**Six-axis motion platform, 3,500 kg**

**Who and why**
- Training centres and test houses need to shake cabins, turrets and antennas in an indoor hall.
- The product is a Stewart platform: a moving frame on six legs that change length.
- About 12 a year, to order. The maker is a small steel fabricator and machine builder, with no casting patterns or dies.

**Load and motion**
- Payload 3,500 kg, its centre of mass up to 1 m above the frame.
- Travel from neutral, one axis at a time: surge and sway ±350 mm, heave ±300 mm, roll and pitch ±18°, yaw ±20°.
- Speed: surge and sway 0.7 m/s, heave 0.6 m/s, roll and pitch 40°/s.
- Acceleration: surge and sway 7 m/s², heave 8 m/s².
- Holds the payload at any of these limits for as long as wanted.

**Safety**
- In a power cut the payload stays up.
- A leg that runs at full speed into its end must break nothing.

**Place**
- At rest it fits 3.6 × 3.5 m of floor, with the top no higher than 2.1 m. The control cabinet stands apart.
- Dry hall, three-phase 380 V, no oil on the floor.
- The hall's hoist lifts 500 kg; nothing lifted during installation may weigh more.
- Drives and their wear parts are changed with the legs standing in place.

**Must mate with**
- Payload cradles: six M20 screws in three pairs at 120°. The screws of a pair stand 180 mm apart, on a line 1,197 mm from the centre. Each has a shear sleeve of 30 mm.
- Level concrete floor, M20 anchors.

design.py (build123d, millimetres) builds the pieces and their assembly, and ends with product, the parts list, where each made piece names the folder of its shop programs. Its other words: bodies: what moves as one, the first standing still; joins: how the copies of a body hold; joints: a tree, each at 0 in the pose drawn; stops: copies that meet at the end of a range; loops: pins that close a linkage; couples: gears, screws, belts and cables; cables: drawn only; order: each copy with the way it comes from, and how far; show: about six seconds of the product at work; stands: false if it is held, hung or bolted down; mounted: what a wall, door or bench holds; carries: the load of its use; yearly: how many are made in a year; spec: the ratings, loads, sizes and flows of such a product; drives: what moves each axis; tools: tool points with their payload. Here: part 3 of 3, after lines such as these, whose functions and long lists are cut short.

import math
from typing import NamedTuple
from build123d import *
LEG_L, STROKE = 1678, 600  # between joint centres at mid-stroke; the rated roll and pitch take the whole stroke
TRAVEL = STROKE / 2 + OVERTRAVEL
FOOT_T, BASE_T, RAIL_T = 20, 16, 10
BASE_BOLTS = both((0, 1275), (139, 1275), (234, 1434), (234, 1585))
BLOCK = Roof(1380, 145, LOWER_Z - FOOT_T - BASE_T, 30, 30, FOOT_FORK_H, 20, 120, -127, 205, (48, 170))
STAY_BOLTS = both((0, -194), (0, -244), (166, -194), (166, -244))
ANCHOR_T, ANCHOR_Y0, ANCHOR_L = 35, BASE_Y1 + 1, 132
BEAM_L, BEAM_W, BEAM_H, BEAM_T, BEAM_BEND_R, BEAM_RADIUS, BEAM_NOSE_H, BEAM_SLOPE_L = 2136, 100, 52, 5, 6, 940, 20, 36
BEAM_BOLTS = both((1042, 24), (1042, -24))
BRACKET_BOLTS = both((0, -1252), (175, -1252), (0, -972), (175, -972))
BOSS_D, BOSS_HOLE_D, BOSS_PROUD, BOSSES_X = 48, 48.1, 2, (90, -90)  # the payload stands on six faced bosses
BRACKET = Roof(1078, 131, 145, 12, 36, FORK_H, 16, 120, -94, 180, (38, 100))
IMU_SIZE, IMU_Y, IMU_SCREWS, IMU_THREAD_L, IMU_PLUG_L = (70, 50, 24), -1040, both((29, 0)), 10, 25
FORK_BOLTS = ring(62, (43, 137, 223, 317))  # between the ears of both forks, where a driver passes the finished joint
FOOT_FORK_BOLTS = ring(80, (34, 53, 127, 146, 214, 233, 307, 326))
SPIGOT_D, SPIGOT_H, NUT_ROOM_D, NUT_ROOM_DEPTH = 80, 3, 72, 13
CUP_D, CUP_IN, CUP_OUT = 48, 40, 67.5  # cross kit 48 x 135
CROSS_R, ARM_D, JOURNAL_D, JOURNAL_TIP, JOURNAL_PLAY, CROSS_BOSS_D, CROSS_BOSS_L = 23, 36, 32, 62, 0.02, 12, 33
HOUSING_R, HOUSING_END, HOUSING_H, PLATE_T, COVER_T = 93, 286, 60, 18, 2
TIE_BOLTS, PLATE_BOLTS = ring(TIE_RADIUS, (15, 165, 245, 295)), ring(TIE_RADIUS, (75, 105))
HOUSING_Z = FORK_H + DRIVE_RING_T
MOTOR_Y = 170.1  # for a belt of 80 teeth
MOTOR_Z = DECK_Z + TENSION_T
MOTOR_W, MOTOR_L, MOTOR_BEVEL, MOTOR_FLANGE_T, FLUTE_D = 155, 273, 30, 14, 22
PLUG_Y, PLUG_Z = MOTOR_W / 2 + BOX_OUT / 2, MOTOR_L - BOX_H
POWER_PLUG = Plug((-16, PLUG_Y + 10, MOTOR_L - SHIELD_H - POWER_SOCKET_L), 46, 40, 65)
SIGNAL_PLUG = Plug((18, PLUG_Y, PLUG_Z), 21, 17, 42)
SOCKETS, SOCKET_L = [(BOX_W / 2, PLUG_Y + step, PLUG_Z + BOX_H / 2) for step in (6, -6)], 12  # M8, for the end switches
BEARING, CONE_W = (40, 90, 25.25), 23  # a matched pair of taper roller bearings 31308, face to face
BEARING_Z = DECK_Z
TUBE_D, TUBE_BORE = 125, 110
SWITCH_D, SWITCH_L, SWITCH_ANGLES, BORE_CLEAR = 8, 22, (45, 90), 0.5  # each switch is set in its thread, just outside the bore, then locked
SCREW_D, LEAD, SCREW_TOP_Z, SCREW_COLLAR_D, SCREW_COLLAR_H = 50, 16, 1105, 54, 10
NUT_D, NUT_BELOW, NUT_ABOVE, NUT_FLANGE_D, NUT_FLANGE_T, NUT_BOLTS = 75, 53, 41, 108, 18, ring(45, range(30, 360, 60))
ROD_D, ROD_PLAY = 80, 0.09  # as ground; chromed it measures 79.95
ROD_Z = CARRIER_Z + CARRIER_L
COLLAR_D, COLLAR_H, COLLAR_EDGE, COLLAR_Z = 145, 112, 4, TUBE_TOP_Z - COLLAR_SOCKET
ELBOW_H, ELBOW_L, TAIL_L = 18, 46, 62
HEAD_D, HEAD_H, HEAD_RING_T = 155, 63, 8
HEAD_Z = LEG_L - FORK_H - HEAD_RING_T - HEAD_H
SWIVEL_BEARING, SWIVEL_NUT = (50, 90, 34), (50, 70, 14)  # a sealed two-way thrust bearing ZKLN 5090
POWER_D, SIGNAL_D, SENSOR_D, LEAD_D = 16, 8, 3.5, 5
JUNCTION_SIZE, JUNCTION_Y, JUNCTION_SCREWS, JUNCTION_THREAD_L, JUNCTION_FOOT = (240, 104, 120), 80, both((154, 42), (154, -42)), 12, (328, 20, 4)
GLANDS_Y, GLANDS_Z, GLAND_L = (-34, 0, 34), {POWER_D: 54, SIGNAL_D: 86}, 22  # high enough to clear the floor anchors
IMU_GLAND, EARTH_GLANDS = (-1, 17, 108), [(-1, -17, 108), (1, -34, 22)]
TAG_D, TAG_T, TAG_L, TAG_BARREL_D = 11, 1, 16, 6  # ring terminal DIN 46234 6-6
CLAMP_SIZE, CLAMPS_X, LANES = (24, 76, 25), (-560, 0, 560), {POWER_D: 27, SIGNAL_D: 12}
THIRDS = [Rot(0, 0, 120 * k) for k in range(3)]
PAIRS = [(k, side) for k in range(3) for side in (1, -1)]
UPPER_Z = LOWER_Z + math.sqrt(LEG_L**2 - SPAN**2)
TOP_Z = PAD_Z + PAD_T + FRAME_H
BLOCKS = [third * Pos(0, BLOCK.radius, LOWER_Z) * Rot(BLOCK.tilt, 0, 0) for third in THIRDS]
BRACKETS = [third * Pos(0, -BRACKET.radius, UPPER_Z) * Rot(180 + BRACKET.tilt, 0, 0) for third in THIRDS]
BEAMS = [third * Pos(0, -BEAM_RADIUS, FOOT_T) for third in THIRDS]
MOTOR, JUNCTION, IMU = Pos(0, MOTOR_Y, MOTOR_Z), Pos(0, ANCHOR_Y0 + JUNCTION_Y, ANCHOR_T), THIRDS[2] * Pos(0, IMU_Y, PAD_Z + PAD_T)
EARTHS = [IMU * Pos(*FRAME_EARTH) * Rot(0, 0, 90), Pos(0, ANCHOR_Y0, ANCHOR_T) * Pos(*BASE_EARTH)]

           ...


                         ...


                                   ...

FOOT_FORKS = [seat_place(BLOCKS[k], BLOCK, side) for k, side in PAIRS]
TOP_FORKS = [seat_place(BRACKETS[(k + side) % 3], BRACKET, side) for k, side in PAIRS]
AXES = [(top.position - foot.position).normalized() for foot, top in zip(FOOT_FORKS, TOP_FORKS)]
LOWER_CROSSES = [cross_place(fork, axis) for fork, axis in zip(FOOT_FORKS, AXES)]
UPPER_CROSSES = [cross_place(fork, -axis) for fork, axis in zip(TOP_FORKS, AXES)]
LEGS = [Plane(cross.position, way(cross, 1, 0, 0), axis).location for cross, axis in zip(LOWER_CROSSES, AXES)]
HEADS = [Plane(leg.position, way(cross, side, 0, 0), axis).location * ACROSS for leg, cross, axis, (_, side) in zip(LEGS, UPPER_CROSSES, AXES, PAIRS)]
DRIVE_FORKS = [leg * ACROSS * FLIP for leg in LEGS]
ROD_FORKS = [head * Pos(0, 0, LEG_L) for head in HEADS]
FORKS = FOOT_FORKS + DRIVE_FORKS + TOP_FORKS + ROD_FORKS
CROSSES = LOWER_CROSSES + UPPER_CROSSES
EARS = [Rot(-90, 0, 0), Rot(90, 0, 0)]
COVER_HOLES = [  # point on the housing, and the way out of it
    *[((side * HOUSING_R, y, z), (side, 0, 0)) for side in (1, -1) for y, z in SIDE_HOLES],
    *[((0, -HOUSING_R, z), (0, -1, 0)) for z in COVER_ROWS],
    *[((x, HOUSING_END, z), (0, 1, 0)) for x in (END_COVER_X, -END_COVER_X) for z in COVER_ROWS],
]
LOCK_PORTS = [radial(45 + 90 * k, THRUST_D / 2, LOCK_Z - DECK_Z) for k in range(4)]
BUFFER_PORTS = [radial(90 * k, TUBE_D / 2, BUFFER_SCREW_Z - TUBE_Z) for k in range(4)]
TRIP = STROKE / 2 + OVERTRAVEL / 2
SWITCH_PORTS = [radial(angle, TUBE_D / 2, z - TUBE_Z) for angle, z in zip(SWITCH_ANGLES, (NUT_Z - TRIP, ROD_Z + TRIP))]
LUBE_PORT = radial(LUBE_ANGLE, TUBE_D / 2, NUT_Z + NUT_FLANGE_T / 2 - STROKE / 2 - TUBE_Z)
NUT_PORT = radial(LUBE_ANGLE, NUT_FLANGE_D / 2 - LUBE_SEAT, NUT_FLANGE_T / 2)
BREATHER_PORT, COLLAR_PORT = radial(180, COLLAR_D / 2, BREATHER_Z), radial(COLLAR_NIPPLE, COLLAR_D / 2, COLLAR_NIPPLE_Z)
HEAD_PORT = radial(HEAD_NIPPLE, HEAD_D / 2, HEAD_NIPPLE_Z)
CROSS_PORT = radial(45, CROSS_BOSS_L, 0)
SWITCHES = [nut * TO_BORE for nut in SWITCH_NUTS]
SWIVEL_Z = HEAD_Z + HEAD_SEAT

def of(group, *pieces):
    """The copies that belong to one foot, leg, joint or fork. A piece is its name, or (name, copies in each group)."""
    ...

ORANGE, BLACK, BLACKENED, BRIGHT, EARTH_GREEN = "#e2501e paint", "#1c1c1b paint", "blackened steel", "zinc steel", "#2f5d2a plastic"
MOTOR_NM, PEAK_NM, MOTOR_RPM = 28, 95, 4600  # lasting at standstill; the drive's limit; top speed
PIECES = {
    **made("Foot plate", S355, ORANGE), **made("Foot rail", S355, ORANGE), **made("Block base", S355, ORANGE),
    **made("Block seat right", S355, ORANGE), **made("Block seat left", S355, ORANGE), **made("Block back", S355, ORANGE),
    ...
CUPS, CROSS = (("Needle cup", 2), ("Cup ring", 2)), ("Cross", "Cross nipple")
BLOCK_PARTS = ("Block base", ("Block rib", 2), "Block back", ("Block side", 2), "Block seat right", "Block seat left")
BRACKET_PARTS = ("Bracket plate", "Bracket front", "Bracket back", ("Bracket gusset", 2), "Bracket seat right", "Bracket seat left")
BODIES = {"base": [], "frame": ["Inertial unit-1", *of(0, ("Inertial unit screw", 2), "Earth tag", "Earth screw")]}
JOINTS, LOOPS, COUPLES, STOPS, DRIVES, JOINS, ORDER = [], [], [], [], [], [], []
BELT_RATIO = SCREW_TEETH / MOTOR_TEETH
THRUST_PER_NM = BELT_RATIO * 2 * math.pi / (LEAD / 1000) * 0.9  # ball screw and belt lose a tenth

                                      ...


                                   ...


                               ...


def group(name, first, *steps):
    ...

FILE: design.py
for k in range(3):
    BODIES["base"] += of(k, "Foot plate")
    BODIES["frame"] += of(k, "Long frame tube", "Short frame tube", "Corner pad", ("Payload boss", 2), ("Lug", 2), *BRACKET_PARTS, ("Bracket screw", len(BRACKET_BOLTS)))
    # MAG fillet welds
    base, rib_1, rib_2, back, side_1, side_2, right, left = of(k, *BLOCK_PARTS)
    join("weld", base, [rib_1, rib_2, back, side_1, side_2, right, left])
    join("weld", back, [side_1, side_2, right, left])
    join("weld", right, [side_1, left])
    join("weld", left, [side_2])
    join("weld", f"Anchor plate-{k + 1}", of(k, "Stay plate"))
    plate, front, back, gusset_1, gusset_2, right, left = of(k, *BRACKET_PARTS)
    join("weld", plate, [front, back, gusset_1, gusset_2, right, left])
    join("weld", front, [gusset_1, gusset_2, right, left])
    join("weld", back, [right, left])
    join("weld", right, [left])
    sides = of((k + 1) % 3, "Long frame tube") + of((k + 2) % 3, "Long frame tube")
    join("weld", f"Short frame tube-{k + 1}", sides + of(k, ("Payload boss", 2)))
    join("weld", f"Corner pad-{k + 1}", sides + of(k, "Short frame tube"))
    join("weld", f"Corner pad-{k + 1}", of(k, ("Payload boss", 2)))  # from below, a fillet of 10 all round in the pad's hole
    join("weld", f"Long frame tube-{k + 1}", of(k, ("Lug", 2)))

for i, (leg, axis, lower, upper) in enumerate(zip(LEGS, AXES, LOWER_CROSSES, UPPER_CROSSES)):
    n = i + 1
    cylinder, rod, head, screw, rotor = (f"{name} {n}" for name in ("cylinder", "rod", "head", "screw", "rotor"))
    BODIES["frame"] += of(6 + i, "Fork") + of(i, ("Fork screw", len(FORK_BOLTS))) + of(12 + i, *CUPS)
    BODIES[f"lower cross {n}"] = of(i, *CROSS)
    BODIES[cylinder] = of(6 + i, *CUPS) + of(
        i, "Drive housing", "Drive ring", "Fork", ("Drive fork screw", len(FORK_BOLTS)), "Motor plate", ("Dowel", 2), ("Tie screw", len(TIE_BOLTS)), "Jack bar", ("Jack bar screw", 2),
        ("Plate screw", len(PLATE_BOLTS)), "Jack screw", "Tension plate", ("Tension washer", 4), ("Tension screw", 4),
        "Belt cover", "End cover", ("Cover screw", len(COVER_HOLES)), "Motor", "Motor brake", "Motor encoder", ("Motor screw", 4), "Power plug", "Signal plug", ("Belt", 2),
        "Bearing housing", "Shaft seal", ("Thrust bearing outer ring", 2), "Bearing retainer", "Buffer", "Tube", "Top buffer", ("Buffer screw", 4),
        ("Tube lock screw", 4), "Tube plug", "Collar", "Rod bush", "Rod seal", "Wiper", "Breather", ("End switch", 2), ("Switch nut", 2), "Grease nipple")
    BODIES[screw] = of(i, "Ball screw", "Screw pulley", "Screw key", ("Thrust bearing inner ring", 2), "Screw locknut", "Tip bearing", "Tip ring", "Tip circlip")
    BODIES[rotor] = of(i, "Motor rotor", "Motor pulley", "Motor key", "Pulley washer", "Pulley screw")
    BODIES[rod] = of(i, "Rod", "Nut carrier", "Ball nut", "Nut nipple", ("Nut screw", len(NUT_BOLTS)), "Guide band", "Guide key", ("Guide key screw", 2), "Rod end",
                     "Swivel bearing inner ring", "Swivel locknut")
    BODIES[head] = of(i, "Rod head", "Head ring", "Head nipple", "Swivel shim", "Swivel bearing outer ring", ("Head screw", len(FORK_BOLTS))) + of(12 + i, "Fork") + of(18 + i, *CUPS)
    BODIES[f"upper cross {n}"] = of(6 + i, *CROSS)
    JOINTS += [
        hinge(f"foot pin {n}", "base", f"lower cross {n}", lower.position, way(lower, 0, 1, 0)),
        hinge(f"cylinder pin {n}", f"lower cross {n}", cylinder, lower.position, way(lower, 1, 0, 0)),
        {"name": f"leg {n}", "type": "slide", "on": cylinder, "moves": rod, "at": (leg * up(COLLAR_Z)).position, "axis": axis, "range": [-TRAVEL, TRAVEL]},
        hinge(f"swivel {n}", rod, head, (leg * up(SWIVEL_Z + SWIVEL_BEARING[2] / 2)).position, axis),
        hinge(f"head pin {n}", head, f"upper cross {n}", upper.position, way(upper, 1, 0, 0)),
        hinge(screw, cylinder, screw, (leg * up(BEARING_Z + BEARING[2])).position, axis),
        hinge(rotor, cylinder, rotor, (leg * Pos(0, MOTOR_Y, MOTOR_Z)).position, axis)]
    # The pins and the swivel have no range of their own: with the buffers crushed, the legs bend the lower joints by up to 36 degrees and the upper ones by up to 45.
    if i:  # one loop at each of the fork's two cups
        LOOPS += [{"between": [f"upper cross {n}", "frame"], "at": (upper * ear * up((CUP_IN + JOURNAL_TIP) / 2)).position, "axis": way(upper, 0, 1, 0)} for ear in EARS]
    else:
        JOINTS.append(hinge("frame pin 1", "upper cross 1", "frame", upper.position, way(upper, 0, 1, 0)))
    COUPLES += [{"follows": screw, "drive": f"leg {n}", "ratio": -360 / LEAD, "between": of(i, "Ball screw", "Ball nut"), "unit": True},
                *[{"follows": rotor, "drive": screw, "between": of(i, "Motor pulley", "Screw pulley"), "belt": belt} for belt in of(i, ("Belt", 2))]]
    STOPS += [{"joint": f"leg {n}", "at": -TRAVEL, "between": [f"Ball nut-{n}", f"Buffer-{n}"]},
              {"joint": f"leg {n}", "at": TRAVEL, "between": [f"Nut carrier-{n}", f"Top buffer-{n}"]}]
    # A leg carries 8.6 kN level and 16.4 kN at the rated tilts; the controller holds no combined tilt that asks more than the rated thrust. The brake holds 41 kN.
    # A leg that runs away at full speed holds 1.6 kJ. A buffer alone takes that, with the weight's work, within 32 mm and at 110 kN; bearings and locknut bear 200 kN.
    DRIVES.append({"joint": f"leg {n}", "by": of(i, "Motor", "Motor rotor"), "rated": round(MOTOR_NM * THRUST_PER_NM, -2), "peak": round(PEAK_NM * THRUST_PER_NM, -3),
                   "speed": round(MOTOR_RPM / BELT_RATIO * LEAD / 60), "brake": True})
    for site, holder in ((i, f"Foot fork-{n}"), (6 + i, f"Fork-{n}"), (12 + i, f"Fork-{6 + n}"), (18 + i, f"Fork-{12 + n}")):
        join("press", holder, of(site, CUPS[0]))
    join("press", f"Drive housing-{n}", of(i, ("Dowel", 2)))
    join("press", f"Bearing housing-{n}", of(i, "Shaft seal"))
    join("press", f"Tube-{n}", of(i, "Buffer"))
    join("press", f"Collar-{n}", of(i, "Rod bush", "Wiper"))
    join("snap", f"Tip ring-{n}", of(i, "Tip bearing"))

# Order of assembly
Z = Vector(0, 0, 1)
blocks, anchors, brackets, legs = [], [], [], []
for k, (block, bracket) in enumerate(zip(BLOCKS, BRACKETS)):
    right, left = (way(seat_place(block, BLOCK, side), 0, 0, 1) for side in (1, -1))
    blocks.append(group(f"block {k + 1}", of(k, "Block base"), put(of(k, ("Block rib", 2)), Z, 200), put(of(k, "Block back"), way(block, 0, 1, 0), 100),
                        put(of(k, ("Block side", 2)), way(block, 0, 0, 1), 300), put(of(k, "Block seat right"), right, 100), put(of(k, "Block seat left"), left, 100)))
    anchors.append(group(f"anchor {k + 1}", of(k, "Anchor plate"), put(of(k, "Stay plate"), Z, 50)))
    right, left = (way(seat_place(bracket, BRACKET, side), 0, 0, 1) for side in (1, -1))
    brackets.append(group(f"bracket {k + 1}", of(k, "Bracket plate"), put(of(k, "Bracket front", "Bracket back"), -Z, 150), put(of(k, ("Bracket gusset", 2)), way(bracket, 0, 1, 0), 80),
                          put(of(k, "Bracket seat right"), right, 100), put(of(k, "Bracket seat left"), left, 100)))
frame = group("top frame", of(0, ("Long frame tube", 3)), *[put(of(k, "Short frame tube"), Z, 120) for k in range(3)], put(of(0, ("Corner pad", 3)), -Z, 50),
              put(of(0, ("Payload boss", 6)), Z, 120), put(of(0, ("Lug", 6)), -Z, 200), put(["Inertial unit-1"], Z, 120), put(of(0, ("Inertial unit screw", 2)), Z, 120),
              put(of(0, "Earth tag"), Z, 120), put(of(0, "Earth screw"), Z, 120))


def universal_joint(site, *forks):
    """Built on the bench: each fork is hooked over one journal and swung home, and its cups are pressed in from outside."""
    steps, nipple = [], way(CROSSES[site] * CROSS_PORT, 0, 0, 1)
    for name, number in forks:
        place = FORKS[number] * Rot(0, 0, 180 * (way(FORKS[number], 0, 1, 0).dot(nipple) > 0))  # away from the nipple's boss
        steps.append({"put": [name], "turn": {"at": (place * Pos(0, 47, -71)).position, "axis": way(place, 1, 0, 0), "angle": 24},
                      "path": [way(place, 0, 49, -0.5), way(place, 0, 80, -60)]})
        steps += [put([copy], way(FORKS[number] * ear, 0, 0, 1), 40) for piece in CUPS for copy, ear in zip(of(number, piece), EARS)]
    return group(f"universal joint {site + 1}", of(site, "Cross"), *steps, put(of(site, "Cross nipple"), nipple, 90))


def flange_screws(i, name, place, bolts, across=60):
    """They come in sideways between the ears of the finished joint."""
    screws = of(i, (name, len(bolts)))
    return [{"put": [copy for copy, (x, _) in zip(screws, bolts) if x * side > 0], "path": [way(place, 0, 0, 42), way(place, side * across, 0, 0)]} for side in (1, -1)]


def from_outside(names, leg, places): return [put([copy], way(leg * place, 0, 0, 1), 25) for copy, place in zip(names, places)]


for i, (leg, axis) in enumerate(zip(LEGS, AXES)):
    n, x, y = i + 1, way(leg, 1, 0, 0), way(leg, 0, 1, 0)
    covers = of(i, ("Cover screw", len(COVER_HOLES)))
    tip = group(f"tip support {n}", of(i, "Tip ring"), put(of(i, "Tip bearing"), -axis, 20))
    ram = group(f"ram {n}", of(i, "Ball screw", "Ball nut"), *from_outside(of(i, "Nut nipple"), leg, [NUT_PORT]),
                put(of(i, "Nut carrier"), axis, 470), put(of(i, ("Nut screw", len(NUT_BOLTS))), -axis, 550),
                put(of(i, "Guide key"), -x, 20), put(of(i, ("Guide key screw", 2)), -x, 20), {"put": of(i, "Guide band"), "in_place": "opened"},
                put(tip, axis, 30), put(of(i, "Tip circlip"), axis, 15), put(of(i, "Rod"), axis, 420))
    collar = group(f"collar {n}", of(i, "Collar"), put(of(i, "Rod bush"), -axis, 100), put(of(i, "Rod seal"), axis, 30), put(of(i, "Wiper"), axis, 15))
    head = group(f"head {n}", of(i, "Rod head"), put(of(i, "Head nipple"), way(HEADS[i] * HEAD_PORT, 0, 0, 1), 15))
    motor = group(f"motor {n}", of(i, "Motor", "Motor rotor", "Motor brake", "Motor encoder"), put(of(i, "Motor key"), x, 80),
                  *[put(of(i, name), -axis, 320) for name in ("Power plug", "Signal plug")],
                  put(of(i, "Tension plate"), -axis, 70), put(of(i, ("Motor screw", 4)), axis, 300),
                  put(of(i, "Motor pulley"), -axis, 80), put(of(i, "Pulley washer"), -axis, 30), put(of(i, "Pulley screw"), -axis, 45))
    lower = universal_joint(i, (f"Fork-{n}", 6 + i), (f"Foot fork-{n}", i))
    upper = universal_joint(6 + i, (f"Fork-{12 + n}", 18 + i), (f"Fork-{6 + n}", 12 + i))
    legs.append(group(
        f"actuator {n}", of(i, "Bearing housing"),
        *[put(of(2 * i + b, "Thrust bearing outer ring", "Thrust bearing inner ring"), axis, 130) for b in (0, 1)],
        put(of(i, "Bearing retainer"), axis, 80), put(of(i, "Buffer"), axis, 60), put(ram, axis, 210),
        {"put": of(i, "Screw key"), "path": [6 * x, -60 * axis]}, put(of(i, "Shaft seal"), -axis, 60),
        put(of(i, "Motor plate"), -axis, 60), put(of(i, ("Plate screw", len(PLATE_BOLTS))), -axis, 70),
        put(of(i, "Screw pulley"), -axis, 60), put(of(i, "Screw locknut"), -axis, 30),
        put(of(i, "Tube"), axis, 1270), *from_outside(of(i, ("Tube lock screw", 4)), leg, LOCK_PORTS),
        put(of(i, "Top buffer"), axis, 510), *from_outside(of(i, ("Buffer screw", 4)), leg, BUFFER_PORTS),
        put(collar, axis, 460), *from_outside(of(i, "Breather", "Grease nipple", "Tube plug"), leg, (BREATHER_PORT, COLLAR_PORT, LUBE_PORT)),
        *from_outside(of(i, ("End switch", 2), ("Switch nut", 2)), leg, 2 * SWITCH_PORTS),
        put(of(i, "Rod end"), axis, 45), put(head, axis, 90), put(of(i, "Swivel shim"), axis, 60),
        put(of(i, "Swivel bearing outer ring", "Swivel bearing inner ring"), axis, 60),
        put(of(i, "Swivel locknut"), axis, 20), put(of(i, "Head ring"), axis, 20),
        put(upper, axis, 20), *flange_screws(i, "Head screw", ROD_FORKS[i], FORK_BOLTS),
        *[{"put": [belt], "in_place": "threaded"} for belt in of(i, ("Belt", 2))[::-1]],
        put(group(f"housing {n}", of(i, "Drive housing"), put(of(i, ("Dowel", 2)), axis, 20)), -axis, 70), put(of(i, ("Tie screw", len(TIE_BOLTS))), -axis, 110),
        put(motor, axis, 80), put(of(i, "Jack bar"), y, 40), put(of(i, ("Jack bar screw", 2)), axis, 60), put(of(i, "Jack screw"), y, 45),
        put(of(i, ("Tension washer", 4)), axis, 300), put(of(i, ("Tension screw", 4)), axis, 320),
        put(of(i, "Belt cover"), -y, 390), put(of(i, "End cover"), y, 20),
        *[put([copy for copy, hole in zip(covers, COVER_HOLES) if hole[1] == out], way(leg, *out), 15) for out in dict.fromkeys(out for _, out in COVER_HOLES)],
        put(of(i, "Drive ring"), -axis, 10), put(lower, -axis, 10), *flange_screws(i, "Drive fork screw", DRIVE_FORKS[i], FORK_BOLTS)))

ORDER += [{"put": of(0, ("Foot plate", 3))}, put(of(0, ("Tie beam", 3)), Z, 30), put(of(0, ("Beam screw", 3 * len(BEAM_BOLTS))), Z, 70),
          put(of(0, ("Foot rail", 6)), Z, 30), put(of(0, ("Rail screw", 12)), Z, 40)]
for k, block in enumerate(BLOCKS):
    ORDER += [put(blocks[k], Z, 80), put(of(k, ("Block screw", len(BASE_BOLTS))), Z, 50), put(anchors[k], way(THIRDS[k], 0, 1, 0), 100),
              put(of(k, ("Stay screw", len(STAY_BOLTS))), way(block, 0, 1, 0), 50)]
for i, foot_fork in enumerate(FOOT_FORKS):
    ORDER += [put(legs[i], way(foot_fork, 0, 0, 1), 120), *flange_screws(i, "Foot fork screw", foot_fork, FOOT_FORK_BOLTS, 90)]
for k, bracket in enumerate(BRACKETS):  # its two legs stand drawn in, and are run out until their spigots enter
    pair = [i for i, (foot, side) in enumerate(PAIRS) if (foot + side) % 3 == k]
    drawn_in = {copy: -2 * SPIGOT_H * AXES[i] for i in pair for body in ("rod", "head", "upper cross")
                for copy in BODIES[f"{body} {i + 1}"] + of(6 + i, "Fork") + of(12 + i, *CUPS)}
    ORDER.append({**put(brackets[k], way(bracket, 0, 0, -1), 200), "aside": drawn_in})
    for i in pair:
        ORDER += flange_screws(i, "Fork screw", TOP_FORKS[i], FORK_BOLTS)
ORDER.append(put(frame, Z, 100))

for k, third in enumerate(THIRDS):
    for copy, (_, y) in zip(of(k, ("Bracket screw", len(BRACKET_BOLTS))), BRACKET_BOLTS):
        ORDER.append({"put": [copy], "path": [-45 * Z, way(third, 0, -600, 0)] if y < -BRACKET.radius else [-45 * Z, way(third, 0, 600, 0), 300 * Z]})
ORDER += [put(["Junction box-1"], (0, 1, 0), 100), put(of(0, ("Junction screw", 4)), Z, 130), put(of(1, "Earth tag"), Z, 130), put(of(1, "Earth screw"), Z, 130)]
for k, beam in enumerate(BEAMS):
    ORDER += [{"put": of(k, (piece, len(CLAMPS_X))), "path": [70 * Z, way(beam, 0, -800, 0)]} for piece in ("Cable clamp", "Clamp screw")]


# Cables. Each is tied to the drive housing and to the foot, and hangs between in a loop that gives the joint's whole swing; no ties are drawn
def via(body, place, point, direction): return [body, (place * Pos(*point)).position, way(place, *direction).normalized()]
def cable(d, finish, *points): return {"d": d, "finish": finish, "through": list(points)}
def gland(side, y, z): return via("base", JUNCTION, (side * (JUNCTION_SIZE[0] / 2 + GLAND_L), y, z), (-side, 0, 0))
def earth_tag(body, place): return via(body, place, (TAG_L, 0, TAG_BARREL_D / 2), (1, 0, 0))
def rear_loop(x, y): return via("base", THIRDS[0], (x, y, 210), (0, 0, -1))


def past_housing(i, x, d):
    """Down the back of the motor and over the end of its drive housing."""
    return [via(f"cylinder {i + 1}", LEGS[i], (x, HOUSING_END + COVER_T + 2 + d / 2, z), (0, 0, -1)) for z in (MOTOR_Z + 10, HOUSING_Z)]


def motor_cable(i, mate, d):
    """From a motor's plug to the box on the rear foot; from the front feet down the block's ridge and along a tie beam."""
    (k, side), power = PAIRS[i], d == POWER_D
    points = [via(f"cylinder {i + 1}", LEGS[i] * MOTOR * Pos(mate.at), (0, 0, -mate.length), (0, 0, -1)), *past_housing(i, mate.at[0], d)]
    if k == 0:
        return [*points, rear_loop(side * 256 + mate.at[0], 1835 if power else 1810), gland(side, GLANDS_Y[2], GLANDS_Z[d])]
    toward, beam = (1, BEAMS[2]) if k == 1 else (-1, BEAMS[1])  # the side of this foot that faces the rear one
    near = side == toward
    lane, across = LANES[d] * (-1 if near else 1), side * (LANES[d] - 6)
    points += [via("base", BLOCKS[k], (side * 100, 265, -55) if power else (side * 50, 310, -60), (-0.55 * side, -0.8, -0.25))]
    points += [via("base", BLOCKS[k], (across, y, BLOCK.ridge + 28), (0, -1, 0)) for y in (BLOCK.outer, BLOCK.inner + 20)]
    points += [via("base", THIRDS[k], (toward * 120, 1150 - 1.4 * lane, FOOT_T + RAIL_T + 15), (toward, -0.1, 0)),
               via("base", beam, (toward * (BEAM_L / 2 - 290), BEAM_W / 2 + lane - 8, BEAM_H + 28), (-toward * 0.7, -0.7, 0))]
    points += [via("base", beam, (-toward * along, lane, BEAM_T + d / 2), (-toward, 0, 0)) for along in (CLAMPS_X[0] - CLAMP_SIZE[0] / 2, BEAM_L / 2 - 160)]
    points += [via("base", beam, (-toward * (BEAM_L / 2 - 10), lane, BEAM_NOSE_H + 18), (-toward, 0, 0.2)),
               via("base", THIRDS[0], (-toward * (295 - lane * 0.8), 1580, ANCHOR_T + GLANDS_Z[d] - 30), (0, 1, 0.15))]
    return [*points, gland(-toward, GLANDS_Y[near], GLANDS_Z[d])]


def switch_leads(i):
    body, leg, tube, top = f"cylinder {i + 1}", LEGS[i], TUBE_D / 2 + SENSOR_D, ROD_Z + TRIP
    lower, upper = (via(body, leg * switch, (0, 0, SWITCH_L), (0, 0, 1)) for switch in SWITCHES)
    outer, inner = (via(body, leg * MOTOR, (x + SOCKET_L, y, z), (-1, 0, 0)) for x, y, z in SOCKETS)
    flank = MOTOR_W / 2 + SENSOR_D
    return [cable(SENSOR_D, "black rubber", lower, *[via(body, leg * MOTOR, (flank, y, z), (0, 1, 0.55)) for y, z in ((-50, 165), (40, 215))], outer),
            cable(SENSOR_D, "#e2501e plastic", upper, via(body, leg, (0, tube + 30, top - 18), (0, 0, -1)),
                  *[via(body, leg, (0, tube, z), (0, 0, -1)) for z in (top - 70, MOTOR_Z + MOTOR_L + 25)],
                  *[via(body, leg * MOTOR, (x, y, MOTOR_L + SENSOR_D), (0.5, 1, 0)) for x, y in ((5, 8 - MOTOR_W / 2), (65, 45))], inner)]


def frame_lead(i, finish, start, end, shift):
    """Off the corner pad, past the upper joint, in a loop that gives the whole stroke, and down one rear leg."""
    leg, n, down, x = LEGS[i], i + 1, (0, 0, -1), -45 - shift
    return cable(LEAD_D, finish, start, via("frame", IMU, (-30 - 2 * shift, 130, 12), (-0.1, 1, -0.1)),
                 via("frame", IMU, (-50 - shift, 175, -50), (-0.3, 0, -1)), via("frame", IMU, (-70 - shift, 140 + shift, -230 + shift), (-0.6, -0.3, -0.6)),
                 via(f"head {n}", leg, (HEAD_D / 2 + 8 + shift, 20, HEAD_Z + 30), (-0.1, 0.7, -0.7)), via(f"rod {n}", leg, (-150 - shift, 400, 1250), down),
                 *[via(f"cylinder {n}", leg, (-28 - shift, 60, z), down) for z in (950, 560)],
                 *[via(f"cylinder {n}", leg * MOTOR, (x, y, MOTOR_L + 6), (0, 1, 0)) for y in (-50, MOTOR_W / 2 - 10)],
                 via(f"cylinder {n}", leg * MOTOR, (x, PLUG_Y + 4, PLUG_Z), down), *past_housing(i, x, LEAD_D), rear_loop(-300 - 2 * shift, 1800), gland(*end))


def pose(seconds, surge=0, sway=0, heave=0, roll=0, pitch=0, yaw=0):
    """The legs' strokes that bring the frame to this pose; surge is toward the front corner."""
    moved = Pos(sway, -surge, UPPER_Z + heave) * Rot(pitch, roll, yaw) * up(-UPPER_Z)
    return {"move": {f"leg {i + 1}": round(((moved * top).position - foot.position).length - LEG_L, 1) for i, (foot, top) in enumerate(zip(FOOT_FORKS, TOP_FORKS))}, "seconds": seconds}


product = {
    "name": "Six-axis electric motion platform, 3500 kg",
    "yearly": 12,
    "pieces": PIECES,
    "bodies": BODIES,
    "joins": JOINS,
    "joints": JOINTS,
    "loops": LOOPS,
    "couples": COUPLES,
    "stops": STOPS,
    "drives": DRIVES,
    "stands": False,
    "mounted": of(0, ("Foot plate", 3), ("Anchor plate", 3)),  # by the customer's floor anchors: full surge lifts a foot with 20 kN
    "tools": [{"on": "Payload boss-1", "at": [0, 0, TOP_Z + BOSS_PROUD], "payload_kg": 3500}],
    # The cabinet is left out; its leads plug into the box on the rear foot. The box has no terminals: each cable runs on in its shield to a socket of its own.
    # Supply: 3 x 380 V, 63 A, through isolator, fuses and filter to a 540 V DC link with a braking resistor; a 24 V 20 A supply for brakes and sensors.
    # Each motor: a servo drive of 24 A, 80 A for 3 s, whose thermal guard keeps the mean to 24 A; M40 plugs of 75 A lasting; a shielded 4 x 6 mm2 cable of 44 A lasting,
    # whose extra pair of 1 mm2 carries the brake (24 V 1.3 A, from the drive's brake output).
    # Each encoder and winding sensor: its drive's feedback input, on the shielded signal cable.
    # End switches: 24 V 10 mA, normally closed, plugged in at the motor and led on spare cores of the signal cable to the drive's limit inputs.
    # Inertial unit: 24 V 0, on its own lead.
    # Earth: each leg by its motor's cable; frame and base each by a 6 mm2 lead from a screw of their own to the box's earth bar. Bolted faces are left bare.
    # Stop buttons and gate switch: two channels to a safety relay, which has the drives brake, then takes their torque off and drops the brakes.
    "cables": [*[cable(d, "black rubber", *motor_cable(i, mate, d)) for i in range(6) for mate, d in ((POWER_PLUG, POWER_D), (SIGNAL_PLUG, SIGNAL_D))],
               *[lead for i in range(6) for lead in switch_leads(i)],
               frame_lead(1, "black rubber", via("frame", IMU, (0, IMU_SIZE[1] / 2 + IMU_PLUG_L, IMU_SIZE[2] / 2), (0, 1, 0)), IMU_GLAND, 0),
               frame_lead(1, EARTH_GREEN, earth_tag("frame", EARTHS[0]), EARTH_GLANDS[0], LEAD_D + 1),
               cable(LEAD_D, EARTH_GREEN, earth_tag("base", EARTHS[1]), via("base", EARTHS[1], (TAG_L + 26, -36, 14), (0, -1, 0.3)), gland(*EARTH_GLANDS[1]))],
    "order": ORDER,
    "show": [pose(0.8, heave=-400), pose(1.2, heave=350), pose(1, surge=530), pose(0.9, sway=-430), pose(0.9, roll=20.6), pose(0.9, pitch=-20.2), pose(0.9, yaw=24), pose(0.6)],
    "carries": [{"on": of(0, ("Payload boss", 6)), "newtons": 3500 * 9.81}],
    "spec": {"grams": 1900000, "size": [3240, 2960, 1820], "volts": 380,
             "loads": [{"joint": "leg 1", "newtons": 30300}],  # 7 m/s2 of surge, with the load 1 m over the frame
             "flows": [{"of": "air", "bar": 0, "bore": 7, "in": (LEGS[0] * up(COLLAR_Z) * BREATHER_PORT * Pos(-ELBOW_L, 0, ELBOW_H + TAIL_L - 3)).position,
                        "out": (LEGS[0] * Pos(-(ROD_D + TUBE_BORE) / 4, 0, ROD_Z + STROKE / 3)).position}]},
}
